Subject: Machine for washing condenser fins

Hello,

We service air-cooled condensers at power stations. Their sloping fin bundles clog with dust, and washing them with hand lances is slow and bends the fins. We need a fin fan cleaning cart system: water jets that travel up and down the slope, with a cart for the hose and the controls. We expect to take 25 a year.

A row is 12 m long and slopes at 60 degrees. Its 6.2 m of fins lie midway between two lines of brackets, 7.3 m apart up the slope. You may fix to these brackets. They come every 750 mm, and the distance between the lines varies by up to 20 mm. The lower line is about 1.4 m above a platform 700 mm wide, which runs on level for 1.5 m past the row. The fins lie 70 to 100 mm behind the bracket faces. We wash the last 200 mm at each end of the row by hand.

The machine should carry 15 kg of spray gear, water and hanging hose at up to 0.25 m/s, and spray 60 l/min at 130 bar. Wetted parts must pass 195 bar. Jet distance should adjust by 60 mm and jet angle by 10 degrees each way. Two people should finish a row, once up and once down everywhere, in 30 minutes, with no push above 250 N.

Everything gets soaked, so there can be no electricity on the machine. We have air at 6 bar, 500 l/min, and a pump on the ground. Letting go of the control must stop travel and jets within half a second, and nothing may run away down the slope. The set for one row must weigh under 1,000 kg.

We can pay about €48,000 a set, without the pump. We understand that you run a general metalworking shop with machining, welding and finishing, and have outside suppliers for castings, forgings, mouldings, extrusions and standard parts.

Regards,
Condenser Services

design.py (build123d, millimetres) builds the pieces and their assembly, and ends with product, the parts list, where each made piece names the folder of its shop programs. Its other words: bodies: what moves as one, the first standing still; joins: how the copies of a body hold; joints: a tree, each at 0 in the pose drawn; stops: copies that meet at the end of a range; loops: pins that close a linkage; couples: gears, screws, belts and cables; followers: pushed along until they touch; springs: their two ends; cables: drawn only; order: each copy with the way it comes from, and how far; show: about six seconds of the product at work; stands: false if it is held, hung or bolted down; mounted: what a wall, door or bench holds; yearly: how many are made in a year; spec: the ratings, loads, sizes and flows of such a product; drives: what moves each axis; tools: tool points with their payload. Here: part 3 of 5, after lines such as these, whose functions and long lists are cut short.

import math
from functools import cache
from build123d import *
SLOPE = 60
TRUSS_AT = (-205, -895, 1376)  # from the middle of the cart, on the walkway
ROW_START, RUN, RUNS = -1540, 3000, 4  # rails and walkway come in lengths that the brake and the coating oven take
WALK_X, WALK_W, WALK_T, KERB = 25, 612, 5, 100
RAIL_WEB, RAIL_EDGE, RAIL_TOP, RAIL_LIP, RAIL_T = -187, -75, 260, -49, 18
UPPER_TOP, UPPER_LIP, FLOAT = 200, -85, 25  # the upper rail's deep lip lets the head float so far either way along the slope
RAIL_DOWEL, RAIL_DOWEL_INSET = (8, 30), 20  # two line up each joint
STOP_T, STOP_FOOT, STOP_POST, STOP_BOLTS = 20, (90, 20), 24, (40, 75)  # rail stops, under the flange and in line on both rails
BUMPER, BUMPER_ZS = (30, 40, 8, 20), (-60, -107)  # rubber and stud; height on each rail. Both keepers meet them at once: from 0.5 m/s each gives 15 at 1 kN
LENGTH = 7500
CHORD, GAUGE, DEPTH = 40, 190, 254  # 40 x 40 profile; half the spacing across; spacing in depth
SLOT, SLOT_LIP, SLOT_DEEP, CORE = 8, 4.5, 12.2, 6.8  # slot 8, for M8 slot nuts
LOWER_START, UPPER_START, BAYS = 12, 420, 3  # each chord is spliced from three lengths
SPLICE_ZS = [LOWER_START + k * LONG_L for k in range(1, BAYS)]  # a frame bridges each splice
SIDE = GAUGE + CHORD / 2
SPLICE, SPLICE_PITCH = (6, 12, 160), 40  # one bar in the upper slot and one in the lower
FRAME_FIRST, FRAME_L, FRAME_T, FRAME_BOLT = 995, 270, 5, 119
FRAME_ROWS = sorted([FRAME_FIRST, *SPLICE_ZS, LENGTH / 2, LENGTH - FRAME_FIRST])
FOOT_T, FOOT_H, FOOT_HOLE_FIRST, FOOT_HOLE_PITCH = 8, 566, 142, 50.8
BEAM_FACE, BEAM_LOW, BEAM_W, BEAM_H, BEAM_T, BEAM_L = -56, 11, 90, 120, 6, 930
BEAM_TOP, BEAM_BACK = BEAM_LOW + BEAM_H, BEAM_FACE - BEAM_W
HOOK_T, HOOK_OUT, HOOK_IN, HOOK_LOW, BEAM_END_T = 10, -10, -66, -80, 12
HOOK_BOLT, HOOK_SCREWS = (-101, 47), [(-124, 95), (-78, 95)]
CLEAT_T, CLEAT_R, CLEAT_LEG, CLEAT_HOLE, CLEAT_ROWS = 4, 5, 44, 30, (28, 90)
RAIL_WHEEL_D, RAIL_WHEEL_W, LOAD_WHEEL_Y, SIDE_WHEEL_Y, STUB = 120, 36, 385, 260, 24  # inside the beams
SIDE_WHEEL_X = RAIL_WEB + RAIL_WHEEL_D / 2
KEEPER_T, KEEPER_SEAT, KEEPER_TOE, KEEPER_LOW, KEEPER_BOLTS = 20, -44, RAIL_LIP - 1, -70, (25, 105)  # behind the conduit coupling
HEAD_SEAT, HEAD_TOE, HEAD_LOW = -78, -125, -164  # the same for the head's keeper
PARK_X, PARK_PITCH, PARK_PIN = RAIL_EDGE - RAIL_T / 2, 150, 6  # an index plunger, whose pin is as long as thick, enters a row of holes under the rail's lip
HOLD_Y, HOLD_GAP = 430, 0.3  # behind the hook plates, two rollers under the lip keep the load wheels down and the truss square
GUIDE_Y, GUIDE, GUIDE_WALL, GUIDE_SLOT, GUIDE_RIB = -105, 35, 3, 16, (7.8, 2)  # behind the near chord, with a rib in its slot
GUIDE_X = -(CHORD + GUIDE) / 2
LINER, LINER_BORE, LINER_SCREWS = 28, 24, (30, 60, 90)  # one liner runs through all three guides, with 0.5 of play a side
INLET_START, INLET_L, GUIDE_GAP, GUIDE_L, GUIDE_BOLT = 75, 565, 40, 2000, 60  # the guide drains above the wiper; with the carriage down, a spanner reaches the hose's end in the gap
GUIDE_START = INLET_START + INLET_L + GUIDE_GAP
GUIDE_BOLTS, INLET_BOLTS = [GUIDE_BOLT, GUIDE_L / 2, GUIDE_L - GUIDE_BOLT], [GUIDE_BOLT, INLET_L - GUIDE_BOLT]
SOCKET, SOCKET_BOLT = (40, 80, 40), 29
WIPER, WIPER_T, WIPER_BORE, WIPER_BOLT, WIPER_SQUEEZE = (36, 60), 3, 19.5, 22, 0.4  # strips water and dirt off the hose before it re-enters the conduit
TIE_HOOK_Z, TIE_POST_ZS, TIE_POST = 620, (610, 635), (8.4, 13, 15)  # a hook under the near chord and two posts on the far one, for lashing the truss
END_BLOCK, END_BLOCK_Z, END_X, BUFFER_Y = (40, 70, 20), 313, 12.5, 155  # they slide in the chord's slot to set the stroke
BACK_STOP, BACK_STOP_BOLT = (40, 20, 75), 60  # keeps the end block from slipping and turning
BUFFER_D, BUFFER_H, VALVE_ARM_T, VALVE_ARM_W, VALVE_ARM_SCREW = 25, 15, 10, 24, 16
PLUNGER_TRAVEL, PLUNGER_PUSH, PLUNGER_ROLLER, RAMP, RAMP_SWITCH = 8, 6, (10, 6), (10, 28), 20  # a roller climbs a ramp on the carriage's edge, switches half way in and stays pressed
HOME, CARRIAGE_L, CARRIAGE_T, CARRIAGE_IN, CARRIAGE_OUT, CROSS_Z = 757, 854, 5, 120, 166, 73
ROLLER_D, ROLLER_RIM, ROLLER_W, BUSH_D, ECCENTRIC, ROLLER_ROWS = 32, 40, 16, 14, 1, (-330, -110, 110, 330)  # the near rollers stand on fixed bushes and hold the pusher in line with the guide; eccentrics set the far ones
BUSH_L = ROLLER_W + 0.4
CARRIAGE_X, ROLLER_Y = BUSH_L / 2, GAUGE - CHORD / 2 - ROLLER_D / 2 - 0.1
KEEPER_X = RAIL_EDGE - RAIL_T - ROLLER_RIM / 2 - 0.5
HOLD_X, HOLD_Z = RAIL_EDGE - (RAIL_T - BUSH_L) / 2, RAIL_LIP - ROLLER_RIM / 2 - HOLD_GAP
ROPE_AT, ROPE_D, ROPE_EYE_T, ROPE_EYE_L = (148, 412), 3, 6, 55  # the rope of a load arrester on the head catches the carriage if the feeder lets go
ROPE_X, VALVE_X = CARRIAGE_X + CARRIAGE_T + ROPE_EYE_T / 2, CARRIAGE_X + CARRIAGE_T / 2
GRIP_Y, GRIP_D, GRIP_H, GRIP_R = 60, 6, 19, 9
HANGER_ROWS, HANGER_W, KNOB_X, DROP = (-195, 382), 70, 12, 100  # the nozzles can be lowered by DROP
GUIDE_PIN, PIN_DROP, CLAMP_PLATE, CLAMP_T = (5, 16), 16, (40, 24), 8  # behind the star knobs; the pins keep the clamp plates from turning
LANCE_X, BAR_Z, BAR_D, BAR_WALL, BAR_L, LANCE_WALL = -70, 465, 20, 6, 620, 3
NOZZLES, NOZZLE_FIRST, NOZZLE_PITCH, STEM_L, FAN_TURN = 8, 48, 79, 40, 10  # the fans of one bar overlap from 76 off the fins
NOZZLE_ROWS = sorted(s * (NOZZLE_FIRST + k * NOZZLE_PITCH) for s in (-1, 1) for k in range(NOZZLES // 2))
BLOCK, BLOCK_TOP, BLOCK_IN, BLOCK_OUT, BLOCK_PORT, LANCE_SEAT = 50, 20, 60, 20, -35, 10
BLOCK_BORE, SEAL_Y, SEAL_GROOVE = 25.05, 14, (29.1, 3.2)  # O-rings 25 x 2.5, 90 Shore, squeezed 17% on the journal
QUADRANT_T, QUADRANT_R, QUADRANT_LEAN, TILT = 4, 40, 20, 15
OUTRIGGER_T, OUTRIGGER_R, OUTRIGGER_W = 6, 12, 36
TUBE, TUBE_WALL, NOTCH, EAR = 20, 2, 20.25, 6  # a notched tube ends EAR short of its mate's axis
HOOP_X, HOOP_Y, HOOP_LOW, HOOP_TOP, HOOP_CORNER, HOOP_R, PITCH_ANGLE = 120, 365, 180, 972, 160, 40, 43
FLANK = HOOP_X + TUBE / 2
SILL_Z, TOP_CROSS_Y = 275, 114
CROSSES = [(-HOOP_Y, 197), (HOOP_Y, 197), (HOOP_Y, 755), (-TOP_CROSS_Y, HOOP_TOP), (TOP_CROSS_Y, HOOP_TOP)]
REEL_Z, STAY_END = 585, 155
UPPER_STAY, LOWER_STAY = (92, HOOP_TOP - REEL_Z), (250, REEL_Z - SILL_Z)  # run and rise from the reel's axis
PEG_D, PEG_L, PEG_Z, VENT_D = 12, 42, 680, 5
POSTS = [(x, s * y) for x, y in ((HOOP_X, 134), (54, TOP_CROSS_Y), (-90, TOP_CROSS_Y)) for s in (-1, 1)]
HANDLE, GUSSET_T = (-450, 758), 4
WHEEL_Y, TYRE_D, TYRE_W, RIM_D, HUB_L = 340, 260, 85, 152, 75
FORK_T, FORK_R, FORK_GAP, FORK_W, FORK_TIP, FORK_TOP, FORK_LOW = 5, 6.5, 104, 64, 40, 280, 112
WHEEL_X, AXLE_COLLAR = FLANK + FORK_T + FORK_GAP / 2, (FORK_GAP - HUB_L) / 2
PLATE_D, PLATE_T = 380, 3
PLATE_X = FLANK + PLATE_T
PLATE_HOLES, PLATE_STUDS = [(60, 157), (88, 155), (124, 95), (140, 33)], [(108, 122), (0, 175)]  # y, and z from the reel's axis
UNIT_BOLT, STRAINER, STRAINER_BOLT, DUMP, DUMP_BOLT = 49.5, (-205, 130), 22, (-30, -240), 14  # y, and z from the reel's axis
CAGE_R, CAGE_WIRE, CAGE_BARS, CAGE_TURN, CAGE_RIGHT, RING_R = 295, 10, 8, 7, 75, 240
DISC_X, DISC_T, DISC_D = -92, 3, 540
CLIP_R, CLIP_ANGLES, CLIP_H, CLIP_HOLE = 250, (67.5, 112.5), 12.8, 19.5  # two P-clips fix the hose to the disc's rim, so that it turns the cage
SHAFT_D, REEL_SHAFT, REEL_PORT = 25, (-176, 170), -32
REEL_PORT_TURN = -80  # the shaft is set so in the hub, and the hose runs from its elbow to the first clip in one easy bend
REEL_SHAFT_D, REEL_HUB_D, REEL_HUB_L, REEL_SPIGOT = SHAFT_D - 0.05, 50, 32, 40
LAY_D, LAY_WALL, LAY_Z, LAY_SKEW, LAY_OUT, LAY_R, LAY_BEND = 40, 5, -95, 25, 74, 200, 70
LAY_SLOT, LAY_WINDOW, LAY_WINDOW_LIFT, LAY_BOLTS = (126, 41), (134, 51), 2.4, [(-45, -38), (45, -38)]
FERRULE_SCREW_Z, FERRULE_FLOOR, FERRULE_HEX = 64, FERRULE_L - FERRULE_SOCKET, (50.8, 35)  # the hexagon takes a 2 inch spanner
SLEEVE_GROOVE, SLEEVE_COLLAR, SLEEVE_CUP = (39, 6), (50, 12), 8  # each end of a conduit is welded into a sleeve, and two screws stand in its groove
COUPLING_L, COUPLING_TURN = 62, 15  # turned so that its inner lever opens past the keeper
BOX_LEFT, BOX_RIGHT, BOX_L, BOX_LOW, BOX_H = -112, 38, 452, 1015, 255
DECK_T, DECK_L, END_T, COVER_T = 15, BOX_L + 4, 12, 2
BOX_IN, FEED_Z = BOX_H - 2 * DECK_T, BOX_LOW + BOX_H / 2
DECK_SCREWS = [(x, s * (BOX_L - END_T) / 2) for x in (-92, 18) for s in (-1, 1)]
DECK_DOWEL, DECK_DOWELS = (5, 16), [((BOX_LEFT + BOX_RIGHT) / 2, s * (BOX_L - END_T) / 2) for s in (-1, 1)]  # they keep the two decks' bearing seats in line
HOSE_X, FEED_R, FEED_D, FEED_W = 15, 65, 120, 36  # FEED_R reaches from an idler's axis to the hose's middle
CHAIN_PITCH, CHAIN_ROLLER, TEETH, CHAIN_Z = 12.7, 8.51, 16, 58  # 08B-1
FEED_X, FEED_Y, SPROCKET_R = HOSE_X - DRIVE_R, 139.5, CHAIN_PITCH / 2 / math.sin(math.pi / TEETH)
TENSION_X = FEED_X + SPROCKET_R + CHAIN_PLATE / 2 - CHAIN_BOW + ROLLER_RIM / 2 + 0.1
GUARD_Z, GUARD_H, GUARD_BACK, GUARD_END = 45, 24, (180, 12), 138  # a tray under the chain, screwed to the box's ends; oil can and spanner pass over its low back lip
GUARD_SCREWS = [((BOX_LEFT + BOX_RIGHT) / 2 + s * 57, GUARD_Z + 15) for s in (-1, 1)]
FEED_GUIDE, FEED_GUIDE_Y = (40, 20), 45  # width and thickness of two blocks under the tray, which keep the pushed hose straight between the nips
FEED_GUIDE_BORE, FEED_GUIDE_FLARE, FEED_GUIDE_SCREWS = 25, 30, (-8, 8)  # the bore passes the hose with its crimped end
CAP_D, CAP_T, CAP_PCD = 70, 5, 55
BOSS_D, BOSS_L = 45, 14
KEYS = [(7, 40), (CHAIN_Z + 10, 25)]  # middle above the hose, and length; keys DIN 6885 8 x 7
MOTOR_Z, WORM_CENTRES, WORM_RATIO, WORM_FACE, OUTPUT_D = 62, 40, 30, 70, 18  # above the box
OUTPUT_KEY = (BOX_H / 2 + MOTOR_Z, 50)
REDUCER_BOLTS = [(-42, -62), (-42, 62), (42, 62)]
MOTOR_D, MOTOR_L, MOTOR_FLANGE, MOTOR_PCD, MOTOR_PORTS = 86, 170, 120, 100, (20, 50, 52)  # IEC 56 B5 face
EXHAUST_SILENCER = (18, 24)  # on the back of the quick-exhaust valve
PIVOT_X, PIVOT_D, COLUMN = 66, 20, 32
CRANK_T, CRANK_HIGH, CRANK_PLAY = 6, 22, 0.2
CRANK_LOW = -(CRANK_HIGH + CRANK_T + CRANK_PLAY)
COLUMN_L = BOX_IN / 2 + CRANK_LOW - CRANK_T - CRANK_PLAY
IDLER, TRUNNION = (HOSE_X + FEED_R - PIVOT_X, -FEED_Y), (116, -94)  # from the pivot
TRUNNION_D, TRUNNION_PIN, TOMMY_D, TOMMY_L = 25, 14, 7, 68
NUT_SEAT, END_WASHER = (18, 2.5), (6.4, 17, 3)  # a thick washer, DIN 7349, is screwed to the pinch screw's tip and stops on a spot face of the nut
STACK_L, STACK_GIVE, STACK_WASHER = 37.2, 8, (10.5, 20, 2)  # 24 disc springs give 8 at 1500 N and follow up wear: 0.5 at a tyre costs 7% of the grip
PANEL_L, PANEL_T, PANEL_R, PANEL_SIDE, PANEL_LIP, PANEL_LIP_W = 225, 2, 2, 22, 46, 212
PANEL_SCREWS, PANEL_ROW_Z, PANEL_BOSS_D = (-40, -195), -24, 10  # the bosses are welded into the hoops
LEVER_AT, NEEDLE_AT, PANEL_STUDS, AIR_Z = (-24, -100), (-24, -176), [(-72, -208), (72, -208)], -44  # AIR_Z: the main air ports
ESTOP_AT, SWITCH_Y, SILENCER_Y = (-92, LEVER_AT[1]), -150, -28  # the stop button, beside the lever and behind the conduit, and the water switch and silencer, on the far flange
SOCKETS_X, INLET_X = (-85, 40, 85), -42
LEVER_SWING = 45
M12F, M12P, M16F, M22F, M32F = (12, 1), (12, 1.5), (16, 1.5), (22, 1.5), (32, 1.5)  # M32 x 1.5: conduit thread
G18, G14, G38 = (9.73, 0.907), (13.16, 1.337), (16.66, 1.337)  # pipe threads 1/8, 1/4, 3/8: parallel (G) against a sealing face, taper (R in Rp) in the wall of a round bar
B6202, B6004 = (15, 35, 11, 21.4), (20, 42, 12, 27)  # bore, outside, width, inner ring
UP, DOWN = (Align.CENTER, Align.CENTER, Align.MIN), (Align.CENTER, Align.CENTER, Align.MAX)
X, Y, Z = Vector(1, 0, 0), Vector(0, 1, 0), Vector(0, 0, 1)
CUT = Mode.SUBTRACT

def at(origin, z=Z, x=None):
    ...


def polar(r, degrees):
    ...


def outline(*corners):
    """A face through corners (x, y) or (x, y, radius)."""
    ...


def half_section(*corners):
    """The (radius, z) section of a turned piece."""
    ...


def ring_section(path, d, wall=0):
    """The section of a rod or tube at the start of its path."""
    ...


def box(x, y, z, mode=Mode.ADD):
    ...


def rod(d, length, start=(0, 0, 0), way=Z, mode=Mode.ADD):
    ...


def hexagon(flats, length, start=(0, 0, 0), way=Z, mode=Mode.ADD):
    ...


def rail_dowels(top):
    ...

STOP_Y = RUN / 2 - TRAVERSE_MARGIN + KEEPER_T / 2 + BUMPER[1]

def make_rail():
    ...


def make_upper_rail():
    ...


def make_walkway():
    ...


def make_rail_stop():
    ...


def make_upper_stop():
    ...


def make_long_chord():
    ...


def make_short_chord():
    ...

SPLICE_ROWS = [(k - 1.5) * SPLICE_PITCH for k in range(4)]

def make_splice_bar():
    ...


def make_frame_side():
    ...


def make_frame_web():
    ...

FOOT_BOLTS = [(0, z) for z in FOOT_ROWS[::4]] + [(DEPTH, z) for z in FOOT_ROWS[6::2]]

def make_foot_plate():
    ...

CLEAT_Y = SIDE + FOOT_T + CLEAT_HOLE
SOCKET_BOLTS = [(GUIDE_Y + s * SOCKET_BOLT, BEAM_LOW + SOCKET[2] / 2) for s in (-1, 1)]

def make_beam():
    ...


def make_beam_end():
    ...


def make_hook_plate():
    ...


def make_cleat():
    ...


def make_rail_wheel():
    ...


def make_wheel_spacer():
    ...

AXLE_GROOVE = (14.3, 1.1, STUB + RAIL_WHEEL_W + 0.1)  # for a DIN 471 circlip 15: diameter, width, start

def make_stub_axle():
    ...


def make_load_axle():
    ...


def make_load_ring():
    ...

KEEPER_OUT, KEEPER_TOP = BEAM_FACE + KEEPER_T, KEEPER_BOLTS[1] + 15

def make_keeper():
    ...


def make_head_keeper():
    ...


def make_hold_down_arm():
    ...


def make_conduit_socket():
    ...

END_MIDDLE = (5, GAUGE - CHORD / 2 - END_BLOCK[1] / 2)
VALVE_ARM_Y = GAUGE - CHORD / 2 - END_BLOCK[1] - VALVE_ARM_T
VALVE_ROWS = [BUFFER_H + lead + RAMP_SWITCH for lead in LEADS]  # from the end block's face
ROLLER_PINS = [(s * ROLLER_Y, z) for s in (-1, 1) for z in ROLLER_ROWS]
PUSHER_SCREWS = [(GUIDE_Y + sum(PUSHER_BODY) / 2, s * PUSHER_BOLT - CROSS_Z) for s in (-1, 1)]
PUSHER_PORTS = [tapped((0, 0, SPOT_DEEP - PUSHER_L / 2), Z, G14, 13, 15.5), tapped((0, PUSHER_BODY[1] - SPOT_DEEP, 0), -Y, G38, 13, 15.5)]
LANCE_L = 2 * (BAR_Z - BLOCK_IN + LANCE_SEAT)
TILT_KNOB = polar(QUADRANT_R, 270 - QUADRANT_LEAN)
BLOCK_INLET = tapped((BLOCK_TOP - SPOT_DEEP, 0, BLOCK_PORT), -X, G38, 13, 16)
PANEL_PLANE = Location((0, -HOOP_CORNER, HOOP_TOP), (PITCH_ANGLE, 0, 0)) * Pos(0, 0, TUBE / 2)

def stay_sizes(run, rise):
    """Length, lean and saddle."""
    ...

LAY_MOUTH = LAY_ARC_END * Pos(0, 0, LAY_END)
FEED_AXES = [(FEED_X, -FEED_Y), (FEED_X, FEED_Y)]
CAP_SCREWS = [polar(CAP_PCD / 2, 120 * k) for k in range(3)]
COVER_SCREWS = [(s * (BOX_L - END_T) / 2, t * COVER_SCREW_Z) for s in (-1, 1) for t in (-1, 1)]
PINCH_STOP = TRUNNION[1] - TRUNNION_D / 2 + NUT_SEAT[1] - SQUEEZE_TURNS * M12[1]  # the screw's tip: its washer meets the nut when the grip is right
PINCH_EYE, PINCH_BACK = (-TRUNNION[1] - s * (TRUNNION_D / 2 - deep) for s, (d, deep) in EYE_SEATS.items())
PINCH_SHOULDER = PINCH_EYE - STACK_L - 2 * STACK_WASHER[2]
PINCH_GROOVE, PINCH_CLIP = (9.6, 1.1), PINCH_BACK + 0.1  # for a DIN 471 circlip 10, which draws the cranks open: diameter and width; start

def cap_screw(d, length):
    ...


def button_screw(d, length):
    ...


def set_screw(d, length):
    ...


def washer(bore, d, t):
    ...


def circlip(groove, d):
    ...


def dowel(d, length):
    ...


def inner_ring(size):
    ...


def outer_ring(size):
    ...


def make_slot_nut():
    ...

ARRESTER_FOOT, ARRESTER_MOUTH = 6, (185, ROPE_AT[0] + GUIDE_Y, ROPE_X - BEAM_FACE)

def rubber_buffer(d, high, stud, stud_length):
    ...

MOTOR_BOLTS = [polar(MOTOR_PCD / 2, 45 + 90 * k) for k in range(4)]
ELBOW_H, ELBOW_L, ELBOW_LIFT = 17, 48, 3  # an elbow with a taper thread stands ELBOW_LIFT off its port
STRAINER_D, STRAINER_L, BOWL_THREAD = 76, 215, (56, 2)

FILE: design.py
# ---------------------------------------------------------------- Bought units: air. Each port has its push-in fitting.
LIMIT_NECK, LIMIT_PORT = VALVE_ARM_T + 4, (0, 20, -28)


def make_limit_valve():
    with BuildPart() as valve:
        rod(M12F[0], LIMIT_NECK)
        hexagon(17, 36, way=-Z)
        rod(9, LIMIT_PORT[1], LIMIT_PORT, -Y)
        rod(6.1, LIMIT_NECK + 10, (0, 0, -10), mode=CUT)
        rod(8.2, PLUNGER_TRAVEL + 2, (0, 0, -6), -Z, CUT)
    return valve.part


def make_limit_plunger():
    d, w = PLUNGER_ROLLER
    centre = CARRIAGE_IN + PLUNGER_PUSH - d / 2 - VALVE_ARM_Y
    with BuildPart() as plunger:
        rod(6, centre + 6, (0, 0, -8))
        rod(8, 2, (0, 0, -8))
        rod(d, w + 0.2, (-w / 2 - 0.1, 0, centre), X)
    return plunger.part


def make_port_valve():
    with BuildPart() as valve:
        rod(G14[0], 10, way=-Z)
        hexagon(17, 8)
        box((-17, 17), (-15, 15), (8, 40))
        rod(G14[0], 11, (0, 0, 40), -Z, CUT)
    return valve.part


def make_exhaust_valve():
    with BuildPart() as valve:
        add(make_port_valve())
        rod(*EXHAUST_SILENCER, (0, 15, 24), Y)
    return valve.part


def make_port_throttle():
    with BuildPart() as throttle:
        hexagon(19, 14)
        rod(12, 24)
        rod(20, 14, (0, 0, 24))
        rod(9, 46)
    return throttle.part


def make_port_bush():
    with BuildPart() as bush:
        rod(G14[0], 10, way=-Z)
        hexagon(19, 12)
        rod(G14[0], 11, (0, 0, 12), -Z, CUT)
    return bush.part


def make_air_elbow():
    with BuildPart() as elbow:
        with BuildLine(Plane.XZ) as line:
            FilletPolyline((0, 0), (0, 56), (36, 56), radius=20)
        sweep(ring_section(line.wire(), 12), line.wire())
        rod(G14[0], 10, way=-Z)
        hexagon(17, 5)
        hexagon(19, 14, (0, 0, 8))
        rod(18, 28, (30, 0, 56), X)
    return elbow.part


def make_service_unit():
    """Its back lies on x = 0; both ports face up."""
    with BuildPart() as unit:
        box((0, 56), (-50, 50), (-22, 22))
        for s in (-1, 1):
            revolve(Pos(28, s * 25, 0) * half_section((0, -22), (20, -22), (20, -130, 12), (0, -130)), Axis((28, s * 25, 0), Z))
            rod(16, 14, (28, s * 38, 22))
            rod(8, 15, (0, s * STRAINER_BOLT, 0), X, CUT)
        rod(32, 42, (28, 0, 22))
    return unit.part


COLLET, LINE_ROWS = 5, (13, -13)  # how far a push-in port stands out; the lowering and the lifting line
LEVER_PORTS = [((-30, 0, AIR_Z), -X), ((0, 30, AIR_Z), Y), *[((30, y, PANEL_ROW_Z), X) for y in LINE_ROWS]]  # supply, exhaust, two test points


def make_lever_valve():
    with BuildPart() as valve:
        box((-30, 30), (-30, 30), (-54, 0))
        rod(M32F[0], 14)
        for p, way in LEVER_PORTS:
            rod(16, COLLET, p, way)
        for y in LINE_ROWS:
            rod(G14[0], 11, (30, y, AIR_Z), -X, CUT)
        for s in (-1, 1):
            rod(4, 6, (*polar(13, s * (LEVER_SWING + math.degrees(math.asin(4 / 13)))), 14))  # the spindle's stops
        rod(10.1, 40, (0, 0, -26), mode=CUT)
        rod(20.2, 6.2, (0, 0, -26.1), mode=CUT)
    return valve.part


CUT_OFF_OUTLET, CUT_OFF_SIGNAL, CUT_OFF_PILOT = (0, 0, 42), (19, 0, 14), (19, 0, 28)  # the signal port shows the outlet's pressure


def make_cut_off_valve():  # under the panel
    with BuildPart() as valve:
        rod(G14[0], 10, way=-Z)
        hexagon(17, 6)
        box((-11, 11), (-11, 11), (6, 36))
        rod(16, 6, CUT_OFF_OUTLET, -Z)
        for p in (CUT_OFF_SIGNAL, CUT_OFF_PILOT):
            rod(8, 8, p, -X)
    return valve.part


def make_lever_spindle():
    with BuildPart() as spindle:
        rod(10, 64, (0, 0, -26))
        rod(20, 6, (0, 0, -26))
        box((0, 15), (-2, 2), (15, 19))
        box((3, 6), (-6, 6), (24, 38), CUT)
    return spindle.part


def make_lever():
    with BuildPart() as lever:
        rod(28, 18)
        extrude(Plane.XY.offset(8) * outline((-22, -9, 6), (76, -6, 5), (76, 6, 5), (-22, 9, 6)), 10)
        rod(9.95, 14, mode=CUT)
        box((3, 6), (-6, 6), (0, 14))
    return lever.part


NEEDLE_IN, NEEDLE_OUT = (21, 0, AIR_Z), (0, 21, AIR_Z - 22)


def make_needle_valve():
    with BuildPart() as valve:
        box((-13, 13), (-13, 13), (NEEDLE_OUT[2] - 10, 0))
        rod(M12F[0], 10)
        rod(6, 24)
        rod(16, 8, NEEDLE_IN, -X)
        rod(16, 8, NEEDLE_OUT, -Y)
    return valve.part


def make_needle_knob():
    with BuildPart() as knob:
        rod(24, 14)
        with PolarLocations(13, 12):
            Cylinder(2, 14, align=UP, mode=CUT)
        rod(5.95, 11, mode=CUT)
    return knob.part


def make_stop_button():
    with BuildPart() as button:
        revolve(half_section((0, -14), (M22F[0] / 2, -14), (M22F[0] / 2, 0), (15, 0), (15, 12), (9, 12), (9, 20), (20, 20), (20, 32, 8), (0, 32)), Axis.Z)
    return button.part


STOP_PORTS = [((0, 0, -52), -Z), ((16, 0, AIR_Z), X), ((0, -16, PANEL_ROW_Z), -Y)]  # inlet, and the outlets to the lever valve and the tool socket


def make_stop_valve():
    with BuildPart() as valve:
        box((-16, 16), (-16, 16), (-52, 0))
        for start, way in STOP_PORTS:
            rod(15, COLLET, start, way)
        rod(M22F[0], 13, way=-Z, mode=CUT)
    return valve.part


SWITCH_L, SHUTTLE_INLETS, SHUTTLE_BRANCH = 26, [(18, 6, 12), (18, -6, 12)], (0, 0, 28)


def make_water_switch():
    """Its outlet faces +x, its inlet -z."""
    with BuildPart() as valve:
        box((-10, 10), (-10, 10), (-SWITCH_L, 0))
        rod(M12F[0], 10)
        rod(4, 22, (0, 0, 8), Z.rotate(Axis.Y, 10))  # its toggle
        rod(12, 20, (0, 0, -13), X)
        rod(G18[0], 8, (0, 0, -SWITCH_L), mode=CUT)
    return valve.part


def make_shuttle_valve():
    with BuildPart() as valve:
        rod(G18[0], 7, way=-Z)
        box((-8, 8), (-11, 11), (0, 20))
        rod(12, 8, SHUTTLE_BRANCH, -Z)
        for p in SHUTTLE_INLETS:
            rod(8, 10, p, -X)
    return valve.part


def bulkhead(*front):
    """A fitting through the panel's lip: its front's (radius, z) outline, on an M16 x 1.5 neck."""
    with BuildPart() as fitting:
        revolve(half_section((0, -16), (M16F[0] / 2, -16), (M16F[0] / 2, 0), *front, (0, front[-1][1])), Axis.Z)
        hexagon(22, 6)
    return fitting.part


def make_air_socket():
    return bulkhead((10, 0), (10, 14), (12.5, 14), (12.5, 36), (10, 36), (10, 46))


def make_silencer():
    return bulkhead((10, 0), (10, 8), (14, 8), (14, 28), (12, 30))


COCK_BEND, COCK_DROP = 92, 82
COCK_TAIL = (-polar(COCK_DROP, PITCH_ANGLE)[0], COCK_BEND + polar(COCK_DROP, PITCH_ANGLE)[1])  # it hangs plumb


def make_air_cock():
    with BuildPart() as cock:
        add(bulkhead((10, 0), (10, 8), (14, 10), (14, 40), (10, 42)))
        with BuildLine(Plane.XZ) as tail:
            FilletPolyline((0, 42), (0, COCK_BEND), COCK_TAIL, radius=40)
        sweep(ring_section(tail.wire(), 18), tail.wire())
        rod(12, 30, (0, 0, 25), X)
        box((28, 31), (-9, 9), (14, 125))  # its lever, open
    return cock.part


# ---------------------------------------------------------------- Where every copy stands
BOTH = (-1, 1)
CART = Pos(0, 0, WALK_T)
TRUSS = CART * Location(TRUSS_AT, (0, SLOPE - 90, 0))
HEAD = TRUSS * Location((0, 0, LENGTH), (180, 0, 0))  # the head is a second foot, turned over
ENDS = [TRUSS, HEAD]
CARRIAGE = TRUSS * Pos(0, 0, HOME)
RUN_MIDDLES = [ROW_START + (k + 0.5) * RUN for k in range(RUNS)]
UPPER = HEAD * Pos(0, 0, BEAM_LOW - FLOAT)
RAILS, UPPER_RAILS = ([Pos(0, y - TRUSS_AT[1], 0) * end for y in RUN_MIDDLES] for end in (TRUSS, UPPER))

STOPS = [p * at((KEEPER_X, s * STOP_Y, 0), s * X, s * Y) for p, s in ((RAILS[0], -1), (RAILS[-1], 1), (UPPER_RAILS[0], 1), (UPPER_RAILS[-1], -1))]
NUT_DEEP = Pos(0, 0, -SLOT_LIP)
FRAME_SPOTS = [TRUSS * at((x, s * SIDE, row + t * FRAME_BOLT), s * Y, Z) for row in FRAME_ROWS for s in BOTH for x in (0, DEPTH) for t in BOTH]
FOOT_SPOTS = [end * at((x, s * SIDE, z), s * Y, Z) for end in ENDS for s in BOTH for x, z in FOOT_BOLTS]
GUIDE_ROWS = [*[INLET_START + z for z in INLET_BOLTS], *[GUIDE_START + k * GUIDE_L + z for k in range(BAYS) for z in GUIDE_BOLTS]]
GUIDE_SPOTS = [TRUSS * at((-CHORD / 2, -GAUGE, z), -X, Z) for z in GUIDE_ROWS]
BLOCK_SPOTS = [end * at((0, GAUGE - CHORD / 2, END_BLOCK_Z - z), -Y, Z) for z in (END_BLOCK[2] / 2, END_BLOCK[2] + BACK_STOP_BOLT) for end in ENDS]
TIE_SPOTS = [TRUSS * at((-CHORD / 2, -GAUGE, TIE_HOOK_Z), -X, Z), *[TRUSS * at((CHORD / 2, GAUGE, z), X, Z) for z in TIE_POST_ZS]]
NUT_SPOTS = FRAME_SPOTS + FOOT_SPOTS + GUIDE_SPOTS + BLOCK_SPOTS + TIE_SPOTS
SPLICES = [TRUSS * at((x, s * GAUGE, z), Z, t * X) * Pos(CHORD / 2 - SLOT_LIP - SPLICE[0] / 2, 0, 0) for z in SPLICE_ZS for x in (0, DEPTH) for s in BOTH for t in BOTH]
AXLES = [*[TRUSS * at((BEAM_FACE - BEAM_T, s * LOAD_WHEEL_Y, RAIL_WHEEL_D / 2), -X) for s in BOTH],
         *[end * at((SIDE_WHEEL_X, s * SIDE_WHEEL_Y, BEAM_TOP - BEAM_T), -Z) for end in ENDS for s in BOTH]]
LOAD_AXLES, STUBS = AXLES[:2], AXLES[2:]
RAIL_BEARINGS = [p * Pos(0, 0, STUB + z) for p in AXLES for z in (0, RAIL_WHEEL_W - B6202[2])]
TENSIONER = CART * Pos(TENSION_X, 0, FEED_Z + GUARD_Z + COVER_T + 2)
BUSHES = [*[CARRIAGE * at((CARRIAGE_X, y, z), -X, Z) for y, z in ROLLER_PINS], *[end * at((KEEPER_X, 0, z), Z, -Y) for end, z in zip(ENDS, (KEEPER_SEAT, HEAD_SEAT))],
          *[TRUSS * at((HOLD_X, s * HOLD_Y, HOLD_Z), -X, -Y) for s in BOTH], TENSIONER]
BEAM_BOLTS = [*[end * at((BEAM_FACE, y, z), X) for end, y in ((TRUSS, 0), (HEAD, 0), (TRUSS, -HOLD_Y), (TRUSS, HOLD_Y)) for z in KEEPER_BOLTS], *[end * at((BEAM_FACE, y, z), X) for end in ENDS for y, z in SOCKET_BOLTS]]
GUIDES = [TRUSS * Pos(GUIDE_X, GUIDE_Y, z) for z in (INLET_START, *[GUIDE_START + k * GUIDE_L for k in range(BAYS)])]
WIPER_SEAT = TRUSS * Pos(GUIDE_X, GUIDE_Y, BEAM_LOW + SOCKET[2])
ARRESTER = HEAD * at((BEAM_FACE, GUIDE_Y, SOCKET_BOLTS[0][1]), X, Z)
ROPE_EYE = CARRIAGE * at((CARRIAGE_X + CARRIAGE_T, *ROPE_AT), X, Z)
HOOK_FACES = [(end, s, s * (BEAM_L / 2 + HOOK_T)) for end in ENDS for s in BOTH]
LIMITS = [end * at((VALVE_X, VALVE_ARM_Y, END_BLOCK_Z + z), Y, X) for end, z in zip(ENDS, VALVE_ROWS)]
VALVE_ARMS = [end * at((0, VALVE_ARM_Y + VALVE_ARM_T, END_BLOCK_Z), -Y, X) for end in ENDS]
PUSHED = (PLUNGER_PUSH, 0)
COUPLING = TRUSS * at((GUIDE_X, GUIDE_Y, BEAM_LOW), -Z, X.rotate(Axis.Z, -COUPLING_TURN))
BARS = [CARRIAGE * Pos(LANCE_X, 0, s * BAR_Z) for s in BOTH]
BLOCKS = [BARS[0] * Rot(180, 0, 0), BARS[1]]
STEMS = [bar * at((-BAR_D / 2, y, 0), -X, Y) for bar in BARS for y in NOZZLE_ROWS]
KNOBS = [*[CARRIAGE * at((KNOB_X, CARRIAGE_IN - CARRIAGE_T - OUTRIGGER_T, z), -Y) for z in HANGER_ROWS],
         *[bar * at((TILT_KNOB[0], -BLOCK / 2 - QUADRANT_T, s * TILT_KNOB[1]), -Y) for bar, s in zip(BARS, BOTH)]]
PARK = TRUSS * at((PARK_X, 0, KEEPER_LOW), -Z)
PUSHER = CARRIAGE * Pos(GUIDE_X, GUIDE_Y, -CROSS_Z)

CORNERS = [(s, t) for s in BOTH for t in BOTH]
WHEELS = [CART * at((s * WHEEL_X, t * WHEEL_Y, TYRE_D / 2), s * X) for s, t in CORNERS]
PLATES = [CART * at((s * FLANK, 0, REEL_Z), s * X, s * Y) for s in BOTH]
UNITS = [p * Pos(0, 0, PLATE_T) for p in PLATES]
REEL = CART * at((0, 0, REEL_Z), X, Y)
REEL_HUB, REEL_AXLE = REEL * Pos(0, 0, DISC_X + DISC_T), REEL * Rot(0, 0, REEL_PORT_TURN)
SWIVEL = REEL * at((0, 0, REEL_SHAFT[0]), -Z, -Y)
LAY = CART * Location((FLANK + PLATE_T / 2, 0, REEL_Z + LAY_Z), (0, 0, -90 - LAY_SKEW))
STRAINER_HEAD = CART * Pos(PLATE_X, STRAINER[0], REEL_Z + STRAINER[1])
SERVICE = CART * Location((-PLATE_X, -STRAINER[0], REEL_Z + STRAINER[1]), (0, 0, 180))  # behind the reel
DUMP_VALVE = CART * Pos(PLATE_X, DUMP[0], REEL_Z + DUMP[1])
SHORT_CORNER = (PLATE_X + 56 + ELBOW_H, -80, REEL_Z + STRAINER[1] - 22 - STRAINER_L - ELBOW_H)  # both elbows of the short hose point at it
CLIPS = [REEL * Rot(0, 0, CAGE_TURN + a) * at((CLIP_R, 0, DISC_X + DISC_T), Z, -X) for a in CLIP_ANGLES]
FEEDER = CART * Pos(0, 0, FEED_Z)
SHAFTS = [FEEDER * Pos(*p) for p in FEED_AXES]
FEED_GUIDES = [FEEDER * Pos(HOSE_X, s * FEED_GUIDE_Y, 0) for s in BOTH]
FEED_BEARINGS = [p * Pos(0, 0, z) for z in (-BOX_IN / 2 - B6004[2], BOX_IN / 2) for p in SHAFTS]
CAPS = [SHAFTS[k] * at((0, 0, s * BOX_H / 2), s * Z, X) for k, s in ((0, -1), (1, -1), (0, 1))]
REDUCER = SHAFTS[1] * Pos(0, 0, BOX_H / 2)
MOTOR = REDUCER * at((WORM_CENTRES, -WORM_FACE, MOTOR_Z), Y, X)
PORTS = [MOTOR * at((s * MOTOR_PORTS[0], -MOTOR_PORTS[2], -MOTOR_PORTS[1]), -Y, s * X) for s in BOTH]
THROTTLES = [p * at((17, 0, 24), X, Z) for p in PORTS]
FERRULES = [LAY * at((-LAY_OUT, 0, 0), -X), *[FEEDER * at((HOSE_X, s * BOX_L / 2, 0), s * Y) for s in (1, -1)], COUPLING * Pos(0, 0, COUPLING_L)]
PIVOT = FEEDER * Pos(PIVOT_X, 0, 0)
ARMS = [PIVOT, PIVOT * Rot(180, 0, 0)]
IDLERS = [arm * Pos(*IDLER) for arm in ARMS]
IDLER_BEARINGS = [p * Pos(0, 0, z) for p in IDLERS for z in (-FEED_W / 2, FEED_W / 2 - B6202[2])]
COLUMNS = [PIVOT * Pos(0, 0, z) for z in (-BOX_IN / 2, BOX_IN / 2 - COLUMN_L)]
PINCH = PIVOT * at((TRUNNION[0], 0, 0), Y, Z)
PANEL = CART * PANEL_PLANE
BULKHEADS = [PANEL * at((x, -PANEL_L, PANEL_ROW_Z), -Y, Z) for x in (*SOCKETS_X, INLET_X)] + [PANEL * at((-FLANK - PANEL_T, SILENCER_Y, AIR_Z), -X, Y)]
LEVER, NEEDLE = PANEL * Pos(*LEVER_AT), PANEL * Pos(*NEEDLE_AT)
ESTOP, SWITCH = PANEL * Pos(*ESTOP_AT), PANEL * at((-FLANK, SWITCH_Y, AIR_Z), -X, -Y)


def stay_place(x, y, z):
    way, mate = Vector(0, -y, REEL_Z - z).normalized(), Y * math.copysign(1, -y)
    return CART * at((x, y, z), mate - way * way.dot(mate), way)


def aimed(place):
    """An elbow, turned on its port toward the short hose's corner."""
    corner = (place.inverse() * CART * Pos(SHORT_CORNER)).position
    return place * Rot(0, 0, math.degrees(math.atan2(corner.Y, corner.X)))


def upright(y):
    """For a plate drawn in the truss's side view, whose thickness runs from y toward the viewer."""
    return at((0, y, 0), -Y, X)


PLACES = {
    "Walkway": [Pos(WALK_X, y, 0) for y in RUN_MIDDLES],
    "Rail": RAILS,
    "Upper rail": UPPER_RAILS,
    "Rail dowel": [p * at((x, (RUN - RAIL_DOWEL[1]) / 2, z), Y) for rails, top in ((RAILS[:-1], RAIL_TOP), (UPPER_RAILS[1:], UPPER_TOP)) for p in rails for x, z in rail_dowels(top)],
    "Rail stop": STOPS[:2],
    "Rail stop screw": [p * at((y, -RAIL_T - STOP_FOOT[1], 0), -Y) for p in STOPS for y in STOP_BOLTS],
    "Upper stop": STOPS[2:],
    "Rail bumper": [p * at((0, BUMPER_ZS[k // 2], 0), -X) for k, p in enumerate(STOPS)],
    "Long chord": [TRUSS * Pos(x, s * GAUGE, z) for x, z in ((0, LOWER_START), (0, SPLICE_ZS[0]), (0, SPLICE_ZS[1]), (DEPTH, SPLICE_ZS[0])) for s in BOTH],
    "Short chord": [TRUSS * Pos(DEPTH, s * GAUGE, z) for z in (UPPER_START, SPLICE_ZS[1]) for s in BOTH],
    "Splice bar": SPLICES,
    "Splice screw": [p * at((SPLICE[0] / 2 + SLOT_LIP - SLOT_DEEP + 10, 0, z), X) for p in SPLICES for z in SPLICE_ROWS],
    "Slot nut": [p * NUT_DEEP for p in NUT_SPOTS],
    "Frame side": [TRUSS * Pos(0, 0, z) * upright(y) for z in FRAME_ROWS for y in (-SIDE, SIDE + FRAME_T)],
    "Frame web": [TRUSS * Pos(0, 0, z) * upright(0) for z in FRAME_ROWS],
    "Frame screw": [p * Pos(0, 0, FRAME_T) for p in FRAME_SPOTS],
    "Foot plate": [end * upright(y) for end in ENDS for y in (-SIDE, SIDE + FOOT_T)],
    "Foot washer": [p * Pos(0, 0, FOOT_T) for p in FOOT_SPOTS],
    "Foot screw": [p * Pos(0, 0, FOOT_T + 2) for p in FOOT_SPOTS],
    "Beam": ENDS,
    "Beam end": [end * upright(y) for end in ENDS for y in (BEAM_END_T - BEAM_L / 2, BEAM_L / 2)],
    "Hook plate": [end * upright(y) for end in ENDS for y in (-BEAM_L / 2, BEAM_L / 2 + HOOK_T)],
    "Hook washer": [end * at((HOOK_BOLT[0], y, HOOK_BOLT[1]), s * Y) for end, s, y in HOOK_FACES],
    "Hook bolt": [end * at((HOOK_BOLT[0], y + 3 * s, HOOK_BOLT[1]), s * Y) for end, s, y in HOOK_FACES],
    "Hook screw": [end * at((x, y, z), s * Y) for end, s, y in HOOK_FACES for x, z in HOOK_SCREWS],
    "Cleat": [end * at((BEAM_FACE, s * (SIDE + FOOT_T), sum(CLEAT_ROWS) / 2), s * Z, X) for end in ENDS for s in BOTH],
    "Cleat screw": [end * p for end in ENDS for s in BOTH for z in CLEAT_ROWS for p in (at((BEAM_FACE + CLEAT_T, s * CLEAT_Y, z), X), at((BEAM_FACE + CLEAT_HOLE, s * (SIDE + FOOT_T + CLEAT_T), z), s * Y))],
    "Load axle": LOAD_AXLES,
    "Load ring": [p * Pos(0, 0, STUB + RAIL_WHEEL_W) for p in LOAD_AXLES],
    "Load screw": [p * at((0, 0, z), way) for p in LOAD_AXLES for z, way in ((-BEAM_T, -Z), (BEAM_W - BEAM_T, Z))],
    "Stub axle": STUBS,
    "Stub screw": [p * at((0, 0, -BEAM_T), -Z) for p in STUBS],
    "Stub clip": [p * Pos(0, 0, AXLE_GROOVE[2]) for p in STUBS],
    "Rail wheel": [p * Pos(0, 0, STUB) for p in AXLES],
    "Wheel spacer": [p * Pos(0, 0, B6202[2]) for p in (RAIL_BEARINGS + IDLER_BEARINGS)[::2]],
    "Bearing 6202 inner": RAIL_BEARINGS + IDLER_BEARINGS,
    "Bearing 6202 outer": RAIL_BEARINGS + IDLER_BEARINGS,
    "Keeper": [TRUSS * upright(KEEPER_T / 2)],
    "Head keeper": [HEAD * upright(KEEPER_T / 2)],
    "Hold-down arm": [TRUSS * upright(s * HOLD_Y + KEEPER_T / 2) for s in BOTH],
    "Keeper bolt": [p * Pos(0, 0, KEEPER_T) for p in BEAM_BOLTS[:8]],
    "Keeper roller screw": [BUSHES[8] * at((ECCENTRIC, 0, KEEPER_LOW - KEEPER_SEAT), -Z)],
    "Head roller screw": [BUSHES[9] * at((ECCENTRIC, 0, HEAD_LOW - HEAD_SEAT), -Z)],
    "Hold-down screw": [p * at((ECCENTRIC, 0, HOLD_X - KEEPER_OUT), -Z) for p in BUSHES[10:12]],
    "Conduit socket": [TRUSS * Pos(BEAM_FACE + SOCKET[0] / 2, GUIDE_Y, BEAM_LOW)],
    "Socket bolt": [p * Pos(0, 0, SOCKET[0]) for p in BEAM_BOLTS[8:10]],
    "Hose wiper": [WIPER_SEAT],
    "Wiper plate": [WIPER_SEAT * Pos(0, 0, WIPER_T - WIPER_SQUEEZE)],
    "Wiper screw": [WIPER_SEAT * Pos(0, s * WIPER_BOLT, 2 * WIPER_T - WIPER_SQUEEZE) for s in BOTH],
    "Load arrester": [ARRESTER],
    "Arrester bolt": [*[p * Pos(0, 0, ARRESTER_FOOT) for p in BEAM_BOLTS[10:]], ROPE_EYE * Pos(0, 0, ROPE_EYE_T)],
    "Rope eye": [ROPE_EYE],
    "Rope nut": [ROPE_EYE * at((0, 0, -CARRIAGE_T), -Z)],
    "Beam nut": [p * at((0, 0, -BEAM_T), -Z) for p in BEAM_BOLTS],
    "Park knob": [PARK],
    "Park plunger": [PARK],
    "Cam coupling": [COUPLING],
    "Hose guide": GUIDES[1:],
    "Inlet guide": GUIDES[:1],
    "Guide liner": GUIDES[1:2],
    "Inlet liner": GUIDES[:1],
    "Liner screw": [p * at((-GUIDE / 2, 0, z), -X) for p in GUIDES[:2] for z in LINER_SCREWS],
    "Guide washer": [p * Pos(0, 0, GUIDE_WALL) for p in GUIDE_SPOTS],
    "Guide screw": [p * Pos(0, 0, GUIDE_WALL + 1.6) for p in GUIDE_SPOTS],
    "Tie hook": [TIE_SPOTS[0] * Pos(0, 0, GUIDE_WALL)],
    "Tie post": TIE_SPOTS[1:],
    "Tie screw": [p * Pos(0, 0, TIE_POST[2]) for p in TIE_SPOTS[1:]],
    "End block": [end * Pos(*END_MIDDLE, END_BLOCK_Z) for end in ENDS],
    "End block screw": [p * Pos(0, 0, END_BLOCK[1] + VALVE_ARM_T) for p in BLOCK_SPOTS[:2]],
    "Valve arm": VALVE_ARMS[:1],
    "Head valve arm": VALVE_ARMS[1:],
    "Valve arm screw": [end * at((VALVE_ARM_SCREW, VALVE_ARM_Y, END_BLOCK_Z - END_BLOCK[2] / 2), -Y) for end in ENDS],
    "Back stop": [end * Pos(END_MIDDLE[0], GAUGE - (CHORD + BACK_STOP[1]) / 2, END_BLOCK_Z - END_BLOCK[2]) for end in ENDS],
    "Back stop screw": [p * Pos(0, 0, BACK_STOP[1]) for p in BLOCK_SPOTS[2:]],
    "Buffer": [end * Pos(END_X, BUFFER_Y, END_BLOCK_Z) for end in ENDS],
    "Limit valve": LIMITS,
    "Limit plunger": [p * Pos(0, 0, -z) for p, z in zip(LIMITS, PUSHED)],
    "Carriage plate": [CARRIAGE * at((CARRIAGE_X, 0, 0), X, Y)],
    "Carriage grip": [CARRIAGE * at((CARRIAGE_X + CARRIAGE_T, GRIP_Y, 0), X, Z)],
    "Hanger": [CARRIAGE * Pos(KNOB_X, 0, HANGER_ROWS[0]) * upright(CARRIAGE_IN)],
    "Floating hanger": [CARRIAGE * Pos(KNOB_X, 0, HANGER_ROWS[1]) * upright(CARRIAGE_IN)],
    "Fixed bush": BUSHES[:4],
    "Eccentric bush": BUSHES[4:],
    "Roller": [p * Pos(0, 0, BUSH_L / 2) for p in BUSHES[:10]],
    "Plain roller": [p * Pos(0, 0, BUSH_L / 2) for p in BUSHES[10:]],
    "Roller screw": [p * at((ECCENTRIC * (y > 0), 0, -CARRIAGE_T), -Z) for p, (y, z) in zip(BUSHES, ROLLER_PINS)],
    "Pusher": [PUSHER],
    "Pusher screw": [CARRIAGE * at((CARRIAGE_X + CARRIAGE_T, y, z), X) for y, z in PUSHER_SCREWS],
    "Lance": [CARRIAGE * Pos(LANCE_X, 0, -LANCE_L / 2)],
    "Outrigger": [CARRIAGE * Pos(LANCE_X, 0, z) for z in HANGER_ROWS],
    "Guide pin": [CARRIAGE * at((KNOB_X - PIN_DROP, CARRIAGE_IN - CARRIAGE_T - OUTRIGGER_T, z), Y) for z in HANGER_ROWS],
    "Clamp plate": [CARRIAGE * at((KNOB_X, CARRIAGE_IN, z), Y, X) for z in HANGER_ROWS],
    "Star knob": KNOBS,
    "Knob stud": KNOBS,
    "Swivel block": BLOCKS,
    "Bar seal": [bar * at((0, s * (SEAL_Y + SEAL_GROOVE[1] / 2), 0), Y) for bar in BARS for s in BOTH],
    "Block plug": [BLOCKS[0] * at(BLOCK_INLET["at"], X)],
    "Spray bar": BARS,
    "Bar journal": [bar * at((0, 0, 0), Y, Z) for bar in BARS],
    "Quadrant": [bar * at((0, -BLOCK / 2, 0), -Y, (TILT_KNOB[0], 0, s * TILT_KNOB[1])) for bar, s in zip(BARS, BOTH)],
    "Bar plug": [bar * at((0, s * BAR_L / 2, 0), s * Y) for bar in BARS for s in BOTH],
    "Nozzle stem": STEMS,
    "Nozzle": [p * Location((0, 0, STEM_L), (0, 0, FAN_TURN)) for p in STEMS],
    "Slim hose end": [PUSHER * at(PUSHER_PORTS[0]["at"], -Z)],
    "Hose end": [SWIVEL * at((24, 0, 42), X), DUMP_VALVE * at((28, -25, 0), -Y)],
    "Hose elbow": [PUSHER * at(PUSHER_PORTS[1]["at"], Y, Z), BLOCKS[1] * at(BLOCK_INLET["at"], X, -Z),
                   aimed(STRAINER_HEAD * at((STRAINER_D / 2, 0, -22 - STRAINER_L), -Z)), aimed(DUMP_VALVE * at((56, 0, 0), X))],
    "Hoop": [CART * Pos(s * HOOP_X, 0, 0) for s in BOTH],
    "Sill": [CART * Location((s * HOOP_X, 0, SILL_Z), (0, 0, 90)) for s in BOTH],
    "Cross tube": [CART * Location((0, y, z), (90 * (z == HOOP_TOP), 0, 0)) for y, z in CROSSES],
    "Upper stay": [stay_place(s * HOOP_X, t * UPPER_STAY[0], HOOP_TOP) for s, t in CORNERS],
    "Lower stay": [stay_place(s * HOOP_X, t * LOWER_STAY[0], SILL_Z) for s, t in CORNERS],
    "Tube plug": [*[stay_place(s * HOOP_X, t * size[0], z) * at((stay_sizes(*size)[0], 0, 0), X) for size, z in ((UPPER_STAY, HOOP_TOP), (LOWER_STAY, SILL_Z)) for s, t in CORNERS],
                  *[CART * at((s * HOOP_X, t * HOOP_Y, HOOP_LOW), -Z) for s, t in CORNERS]],
    "Post": [CART * Location((x, y, HOOP_TOP), (0, 0, 90 * (x == HOOP_X))) for x, y in POSTS],
    "Handle": [CART * at((-FLANK, *HANDLE), X)],
    "Peg": [CART * at((s * (FLANK - 1), -HOOP_Y, PEG_Z), -s * X) for s in BOTH],
    "Handle gusset": [CART * at((x, 0, 0), X, Y) for x in (-FLANK - GUSSET_T, FLANK)],
    "Reel plate": PLATES,
    "Plate washer": [PLATES[1] * Pos(*p, z) for z in (-2, PLATE_T) for p in PLATE_STUDS],
    "Plate stud": [PLATES[1] * at((*p, -2), -Z) for p in PLATE_STUDS],
    "Plate nut": [UNITS[1] * Pos(*p, 2) for p in PLATE_STUDS],
    "Fork cheek": [CART * at((s * (FLANK + FORK_T * (s != t)), 0, 0), t * X, t * Y) for s, t in CORNERS],
    "Fork strap": [CART * at((s * (FLANK + FORK_T), t * WHEEL_Y, 0), Z, s * X) for s, t in CORNERS],
    "Wheel tyre": WHEELS,
    "Wheel rim": WHEELS,
    "Wheel bearings": [p * Pos(0, 0, -HUB_L / 2) for p in WHEELS],
    "Axle bush": [p * at((0, 0, s * HUB_L / 2), -s * Z) for p in WHEELS for s in BOTH],
    "Axle bolt": [p * Pos(0, 0, FORK_GAP / 2 + FORK_T) for p in WHEELS],
    "Axle nut": [p * at((0, 0, -FORK_GAP / 2 - FORK_T), -Z) for p in WHEELS],
    "Reel bearing housing": UNITS,
    "Reel bearing ring": UNITS,
    "Reel bearing screw": [p * at((REEL_SHAFT_D / 2 + 5, 0, 32), X) for p in UNITS],
    "Reel bearing bolt": [p * Pos(s * UNIT_BOLT, 0, 14) for p in UNITS for s in BOTH],
    "Reel bearing nut": [p * at((s * UNIT_BOLT, 0, 0), -Z) for p in PLATES for s in BOTH],
    "Cage disc": [REEL * Location((0, 0, DISC_X), (0, 0, CAGE_TURN))],
    "Cage bar": [REEL * Rot(0, 0, CAGE_TURN + 360 * k / CAGE_BARS) for k in range(CAGE_BARS)],
    "Cage ring": [REEL * Pos(0, 0, CAGE_RIGHT - CAGE_WIRE)],
    "Hose clip": CLIPS,
    "Clip screw": [p * Pos(CLIP_HOLE, 0, 2.2) for p in CLIPS],
    "Clip nut": [p * at((CLIP_HOLE, 0, -DISC_T), -Z) for p in CLIPS],
    "Reel hub": [REEL_HUB],
    "Reel hub screw": [REEL_HUB * at((*polar(REEL_SHAFT_D / 2 + 12, a), REEL_HUB_L - 10), (*polar(1, a), 0)) for a in (0, 90)],
    "Reel shaft": [REEL_AXLE],
    "Reel elbow": [REEL_AXLE * at((SHAFT_D / 2 + ELBOW_LIFT, 0, REEL_PORT), X, Y)],
    "Swivel spindle": [SWIVEL],
    "Swivel body": [SWIVEL],
    "Lay tube": [LAY],
    "Lay bush": [LAY * LAY_MOUTH],
    "Lay flange": [UNITS[1] * Pos(0, LAY_Z, 0)],
    "Lay screw": [UNITS[1] * Pos(y, LAY_Z + z, PLATE_T) for y, z in LAY_BOLTS],
    "Lay nut": [PLATES[1] * at((y, LAY_Z + z, 0), -Z) for y, z in LAY_BOLTS],
    "Ferrule": FERRULES[1:3],
    "Plain ferrule": FERRULES[:1],
    "Foot ferrule": FERRULES[3:],
    "Conduit sleeve": FERRULES,
    "Ferrule screw": [p * at((s * (SLEEVE_GROOVE[0] / 2 + 8), 0, FERRULE_SCREW_Z), s * X) for p in (*FERRULES[:2], FERRULES[3]) for s in BOTH],
    "Ferrule cap screw": [FERRULES[2] * at((s * (SLEEVE_GROOVE[0] / 2 + 16), 0, FERRULE_SCREW_Z), s * X) for s in BOTH],
    "Strainer head": [STRAINER_HEAD],
    "Strainer bowl": [STRAINER_HEAD * Pos(STRAINER_D / 2, 0, -22)],
    "Gauge": [STRAINER_HEAD * at((STRAINER_D / 2 - 10, -STRAINER_D / 2, 0), -Y)],
    "Water inlet": [STRAINER_HEAD * at((STRAINER_D / 2, STRAINER_D / 2, 0), Y)],
    "Service unit": [SERVICE],
    "Ear screw": [p * at((-PLATE_T, s * STRAINER_BOLT, 0), -X) for p in (STRAINER_HEAD, SERVICE) for s in BOTH],
    "Dump valve": [DUMP_VALVE],
    "Dump outlet": [DUMP_VALVE * at((28, 0, -38), -Z)],
    "Dump screw": [DUMP_VALVE * at((-PLATE_T, s * DUMP_BOLT, 0), -X) for s in BOTH],
    "Bottom deck": [FEEDER * Pos(0, 0, (DECK_T - BOX_H) / 2)],
    "Top deck": [FEEDER * Pos(0, 0, (BOX_H - DECK_T) / 2)],
    "Box end": [FEEDER * Rot(a, 0, 0) * upright(END_T - BOX_L / 2) for a in (0, 180)],
    "Deck dowel": [FEEDER * Pos(x, y, (s * BOX_IN - DECK_DOWEL[1]) / 2) for x, y in DECK_DOWELS for s in BOTH],
    "Deck screw": [FEEDER * at((x, y, s * BOX_H / 2), s * Z) for s in BOTH for x, y in DECK_SCREWS],
    "Mounting screw": [CART * Pos(x, y, BOX_LOW + DECK_T) for x, y in POSTS],
    "Back cover": [FEEDER * at((BOX_LEFT, 0, 0), -X, Y)],
    "Roller cover": [FEEDER * at((BOX_RIGHT, 0, 0), X, s * Y) for s in BOTH],
    "Cover screw": [FEEDER * at((x + s * COVER_T, y, z), s * X) for x, s in ((BOX_LEFT, -1), (BOX_RIGHT, 1)) for y, z in COVER_SCREWS],
    "Chain guard": [FEEDER],
    "Guard shelf": [FEEDER],
    "Tensioner washer": [TENSIONER * Pos(ECCENTRIC, 0, z) for z in (-2, -4 - COVER_T)],
    "Tensioner screw": [TENSIONER * at((ECCENTRIC, 0, -4 - COVER_T), -Z)],
    "Guard screw": [FEEDER * at((x, s * (BOX_L / 2 - END_T - COVER_T), z), -s * Y) for s in BOTH for x, z in GUARD_SCREWS],
    "Feed guide": FEED_GUIDES,
    "Feed guide screw": [p * Pos(x, 0, GUARD_Z + COVER_T) for p in FEED_GUIDES for x in FEED_GUIDE_SCREWS],
    "Bearing cap": CAPS[:2],
    "Collar cap": CAPS[2:],
    "Cap screw": [p * Pos(x, y, CAP_T) for p in CAPS for x, y in CAP_SCREWS],
    "Bearing 6004 inner": FEED_BEARINGS,
    "Bearing 6004 outer": FEED_BEARINGS,
    "Feed shaft": SHAFTS[:1],
    "Drive shaft": SHAFTS[1:],
    "Hub key": [p * at((SHAFT_D / 2 - 4, 0, KEYS[0][0]), X, Z) for p in SHAFTS],
    "Sprocket key": [p * at((SHAFT_D / 2 - 4, 0, KEYS[1][0]), X, Z) for p in SHAFTS],
    "Output key": [SHAFTS[1] * at((OUTPUT_D / 2 - 3.5, 0, OUTPUT_KEY[0]), X, Z)],
    "Feed hub": [p * Pos(0, 0, -FEED_W / 2) for p in SHAFTS],
    "Feed tyre": [p * Pos(0, 0, -FEED_W / 2) for p in SHAFTS],
    "Idler tyre": [p * Pos(0, 0, -FEED_W / 2) for p in IDLERS],
    "Sprocket": [p * Pos(0, 0, CHAIN_Z) for p in SHAFTS],
    "Hub screw": [p * at((0, SHAFT_D / 2 + 10, z), Y) for p in SHAFTS for z in ((FEED_W + BOSS_L) / 2, CHAIN_Z + 16)],
    "Chain": [FEEDER * Pos(FEED_X, 0, CHAIN_Z)],
    "Reducer case": [REDUCER],
    "Reducer wheel": [REDUCER * Pos(0, 0, MOTOR_Z)],
    "Reducer worm": [MOTOR],
    "Reducer screw": [REDUCER * Pos(x, y, 8) for x, y in REDUCER_BOLTS],
    "Motor case": [MOTOR],
    "Motor rotor": [MOTOR],
    "Motor screw": [MOTOR * at((x, y, -10), -Z) for x, y in MOTOR_BOLTS],
    "Port valve": PORTS[:1],
    "Port throttle": THROTTLES[:1],
    "Exhaust valve": PORTS[1:],

    "Exhaust throttle": THROTTLES[1:],
    "Port bush": [p * Pos(0, 0, 40) for p in PORTS],
    "Air elbow": [p * at((0, 0, 52), Z, s * Y) for p, s in zip(PORTS, BOTH)],
    "Pivot pin": [PIVOT * Pos(0, 0, BOX_H / 2)],
    "Pivot column": COLUMNS,
    "Column screw": [p * at((0, PIVOT_D / 2 + 6, COLUMN_L / 2), Y) for p in COLUMNS],
    "Crank plate": [arm * Pos(0, 0, z) for arm in ARMS for z in (CRANK_LOW - CRANK_T, CRANK_HIGH)],
    "Idler axle": IDLERS,
    "Idler hub": [p * Pos(0, 0, -FEED_W / 2) for p in IDLERS],
    "Idler ring": [p * Pos(0, 0, FEED_W / 2) for p in IDLERS],
    "Idler screw": [p * at((0, 0, z + s * CRANK_T), s * Z) for p in IDLERS for z, s in ((CRANK_LOW, -1), (CRANK_HIGH, 1))],
    "Trunnion nut": [ARMS[0] * Pos(*TRUNNION)],
    "Trunnion eye": [ARMS[1] * Pos(*TRUNNION)],
    "Pinch screw": [PINCH],
    "Pinch clip": [PINCH * Pos(0, 0, PINCH_CLIP)],
    "End washer": [PINCH * at((0, 0, PINCH_STOP), -Z)],
    "End screw": [PINCH * at((0, 0, PINCH_STOP - END_WASHER[2]), -Z)],
    "Pinch washer": [PINCH * Pos(0, 0, z) for z in (PINCH_SHOULDER, PINCH_EYE - STACK_WASHER[2])],
    "Pinch spring": [PINCH * Pos(0, 0, PINCH_SHOULDER + STACK_WASHER[2])],
    "Tommy bar": [PINCH * at((0, 0, 0), X)],
    "Ball knob": [PINCH * at((s * TOMMY_L / 2, 0, 0), s * X) for s in BOTH],
    "Panel": [PANEL],
    "Panel boss": [PANEL * at((s * FLANK, y, -TUBE / 2), s * X) for s in BOTH for y in PANEL_SCREWS],
    "Panel screw": [PANEL * at((s * (FLANK + PANEL_T), y, -TUBE / 2), s * X) for s in BOTH for y in PANEL_SCREWS],
    "Panel stud": [PANEL * Pos(*p, PANEL_T) for p in PANEL_STUDS],
    "Panel nut": [PANEL * at((*p, 0), -Z) for p in PANEL_STUDS],
    "Lever valve": [LEVER],
    "Lever spindle": [LEVER],
    "Lever valve nut": [LEVER * Pos(0, 0, PANEL_T)],
    "Lever": [LEVER * Pos(0, 0, 24)],
    "Cut-off valve": [LEVER * at((30, y, AIR_Z), X, -Z) for y in LINE_ROWS],
    "Needle valve": [NEEDLE],
    "Needle nut": [p * Pos(0, 0, PANEL_T) for p in (NEEDLE, SWITCH)],
    "Needle knob": [NEEDLE * Pos(0, 0, 13)],
    "Stop button": [ESTOP * Pos(0, 0, PANEL_T)],
    "Stop valve": [ESTOP],
    "Water switch": [SWITCH],
    "Shuttle valve": [SWITCH * at((0, 0, -SWITCH_L), -Z, -Y)],
    "Air socket": BULKHEADS[:3],
    "Air cock": BULKHEADS[3:4],
    "Silencer": BULKHEADS[4:],
    "Bulkhead nut": [p * at((0, 0, -PANEL_T), -Z) for p in BULKHEADS],
}


def copies(name, shape):
    return [place * shape for place in PLACES[name]]


if __name__ == "__main__":
    assembly = Compound(children=[
        *copies("Walkway", make_walkway()),  # Walkway
        *copies("Rail", make_rail()),  # Rail
        *copies("Upper rail", make_upper_rail()),  # Upper rail
        *copies("Rail dowel", dowel(*RAIL_DOWEL)),  # Rail dowel
        *copies("Rail stop", make_rail_stop()),  # Rail stop
        *copies("Rail stop screw", cap_screw(8, 30)),  # Rail stop screw
        *copies("Upper stop", make_upper_stop()),  # Upper stop
        *copies("Rail bumper", rubber_buffer(*BUMPER)),  # Rail bumper
        *copies("Long chord", make_long_chord()),  # Long chord
        *copies("Short chord", make_short_chord()),  # Short chord
        *copies("Splice bar", make_splice_bar()),  # Splice bar
        *copies("Splice screw", set_screw(6, 10)),  # Splice screw
        *copies("Slot nut", make_slot_nut()),  # Slot nut
        *copies("Frame side", make_frame_side()),  # Frame side
        *copies("Frame web", make_frame_web()),  # Frame web
        *copies("Frame screw", button_screw(8, 16)),  # Frame screw
        *copies("Foot plate", make_foot_plate()),  # Foot plate
        *copies("Foot washer", washer(8.4, 24, 2)),  # Foot washer
        *copies("Foot screw", button_screw(8, 20)),  # Foot screw
        *copies("Beam", make_beam()),  # Beam
        *copies("Beam end", make_beam_end()),  # Beam end
        *copies("Hook plate", make_hook_plate()),  # Hook plate
        *copies("Hook washer", washer(13, 37, 3)),  # Hook washer
        *copies("Hook bolt", cap_screw(12, 25)),  # Hook bolt
        *copies("Hook screw", button_screw(6, 20)),  # Hook screw
        *copies("Cleat", make_cleat()),  # Cleat
        *copies("Cleat screw", button_screw(6, 10)),  # Cleat screw
        *copies("Load axle", make_load_axle()),  # Load axle
        *copies("Load ring", make_load_ring()),  # Load ring
        *copies("Load screw", button_screw(8, 16)),  # Load screw
        *copies("Stub axle", make_stub_axle()),  # Stub axle
        *copies("Stub screw", button_screw(10, 20)),  # Stub screw
        *copies("Stub clip", circlip(AXLE_GROOVE[0], 19.5)),  # Stub clip
        *copies("Rail wheel", make_rail_wheel()),  # Rail wheel
        *copies("Wheel spacer", make_wheel_spacer()),  # Wheel spacer
        *copies("Bearing 6202 inner", inner_ring(B6202)),  # Bearing 6202 inner
        *copies("Bearing 6202 outer", outer_ring(B6202)),  # Bearing 6202 outer
        *copies("Keeper", make_keeper()),  # Keeper
        *copies("Head keeper", make_head_keeper()),  # Head keeper
        *copies("Hold-down arm", make_hold_down_arm()),  # Hold-down arm
        *copies("Keeper bolt", cap_screw(8, 40)),  # Keeper bolt
        *copies("Keeper roller screw", cap_screw(8, 40)),  # Keeper roller screw
        *copies("Head roller screw", cap_screw(8, 100)),  # Head roller screw
        *copies("Hold-down screw", cap_screw(8, 55)),  # Hold-down screw
        *copies("Conduit socket", make_conduit_socket()),  # Conduit socket
        *copies("Socket bolt", cap_screw(8, 60)),  # Socket bolt
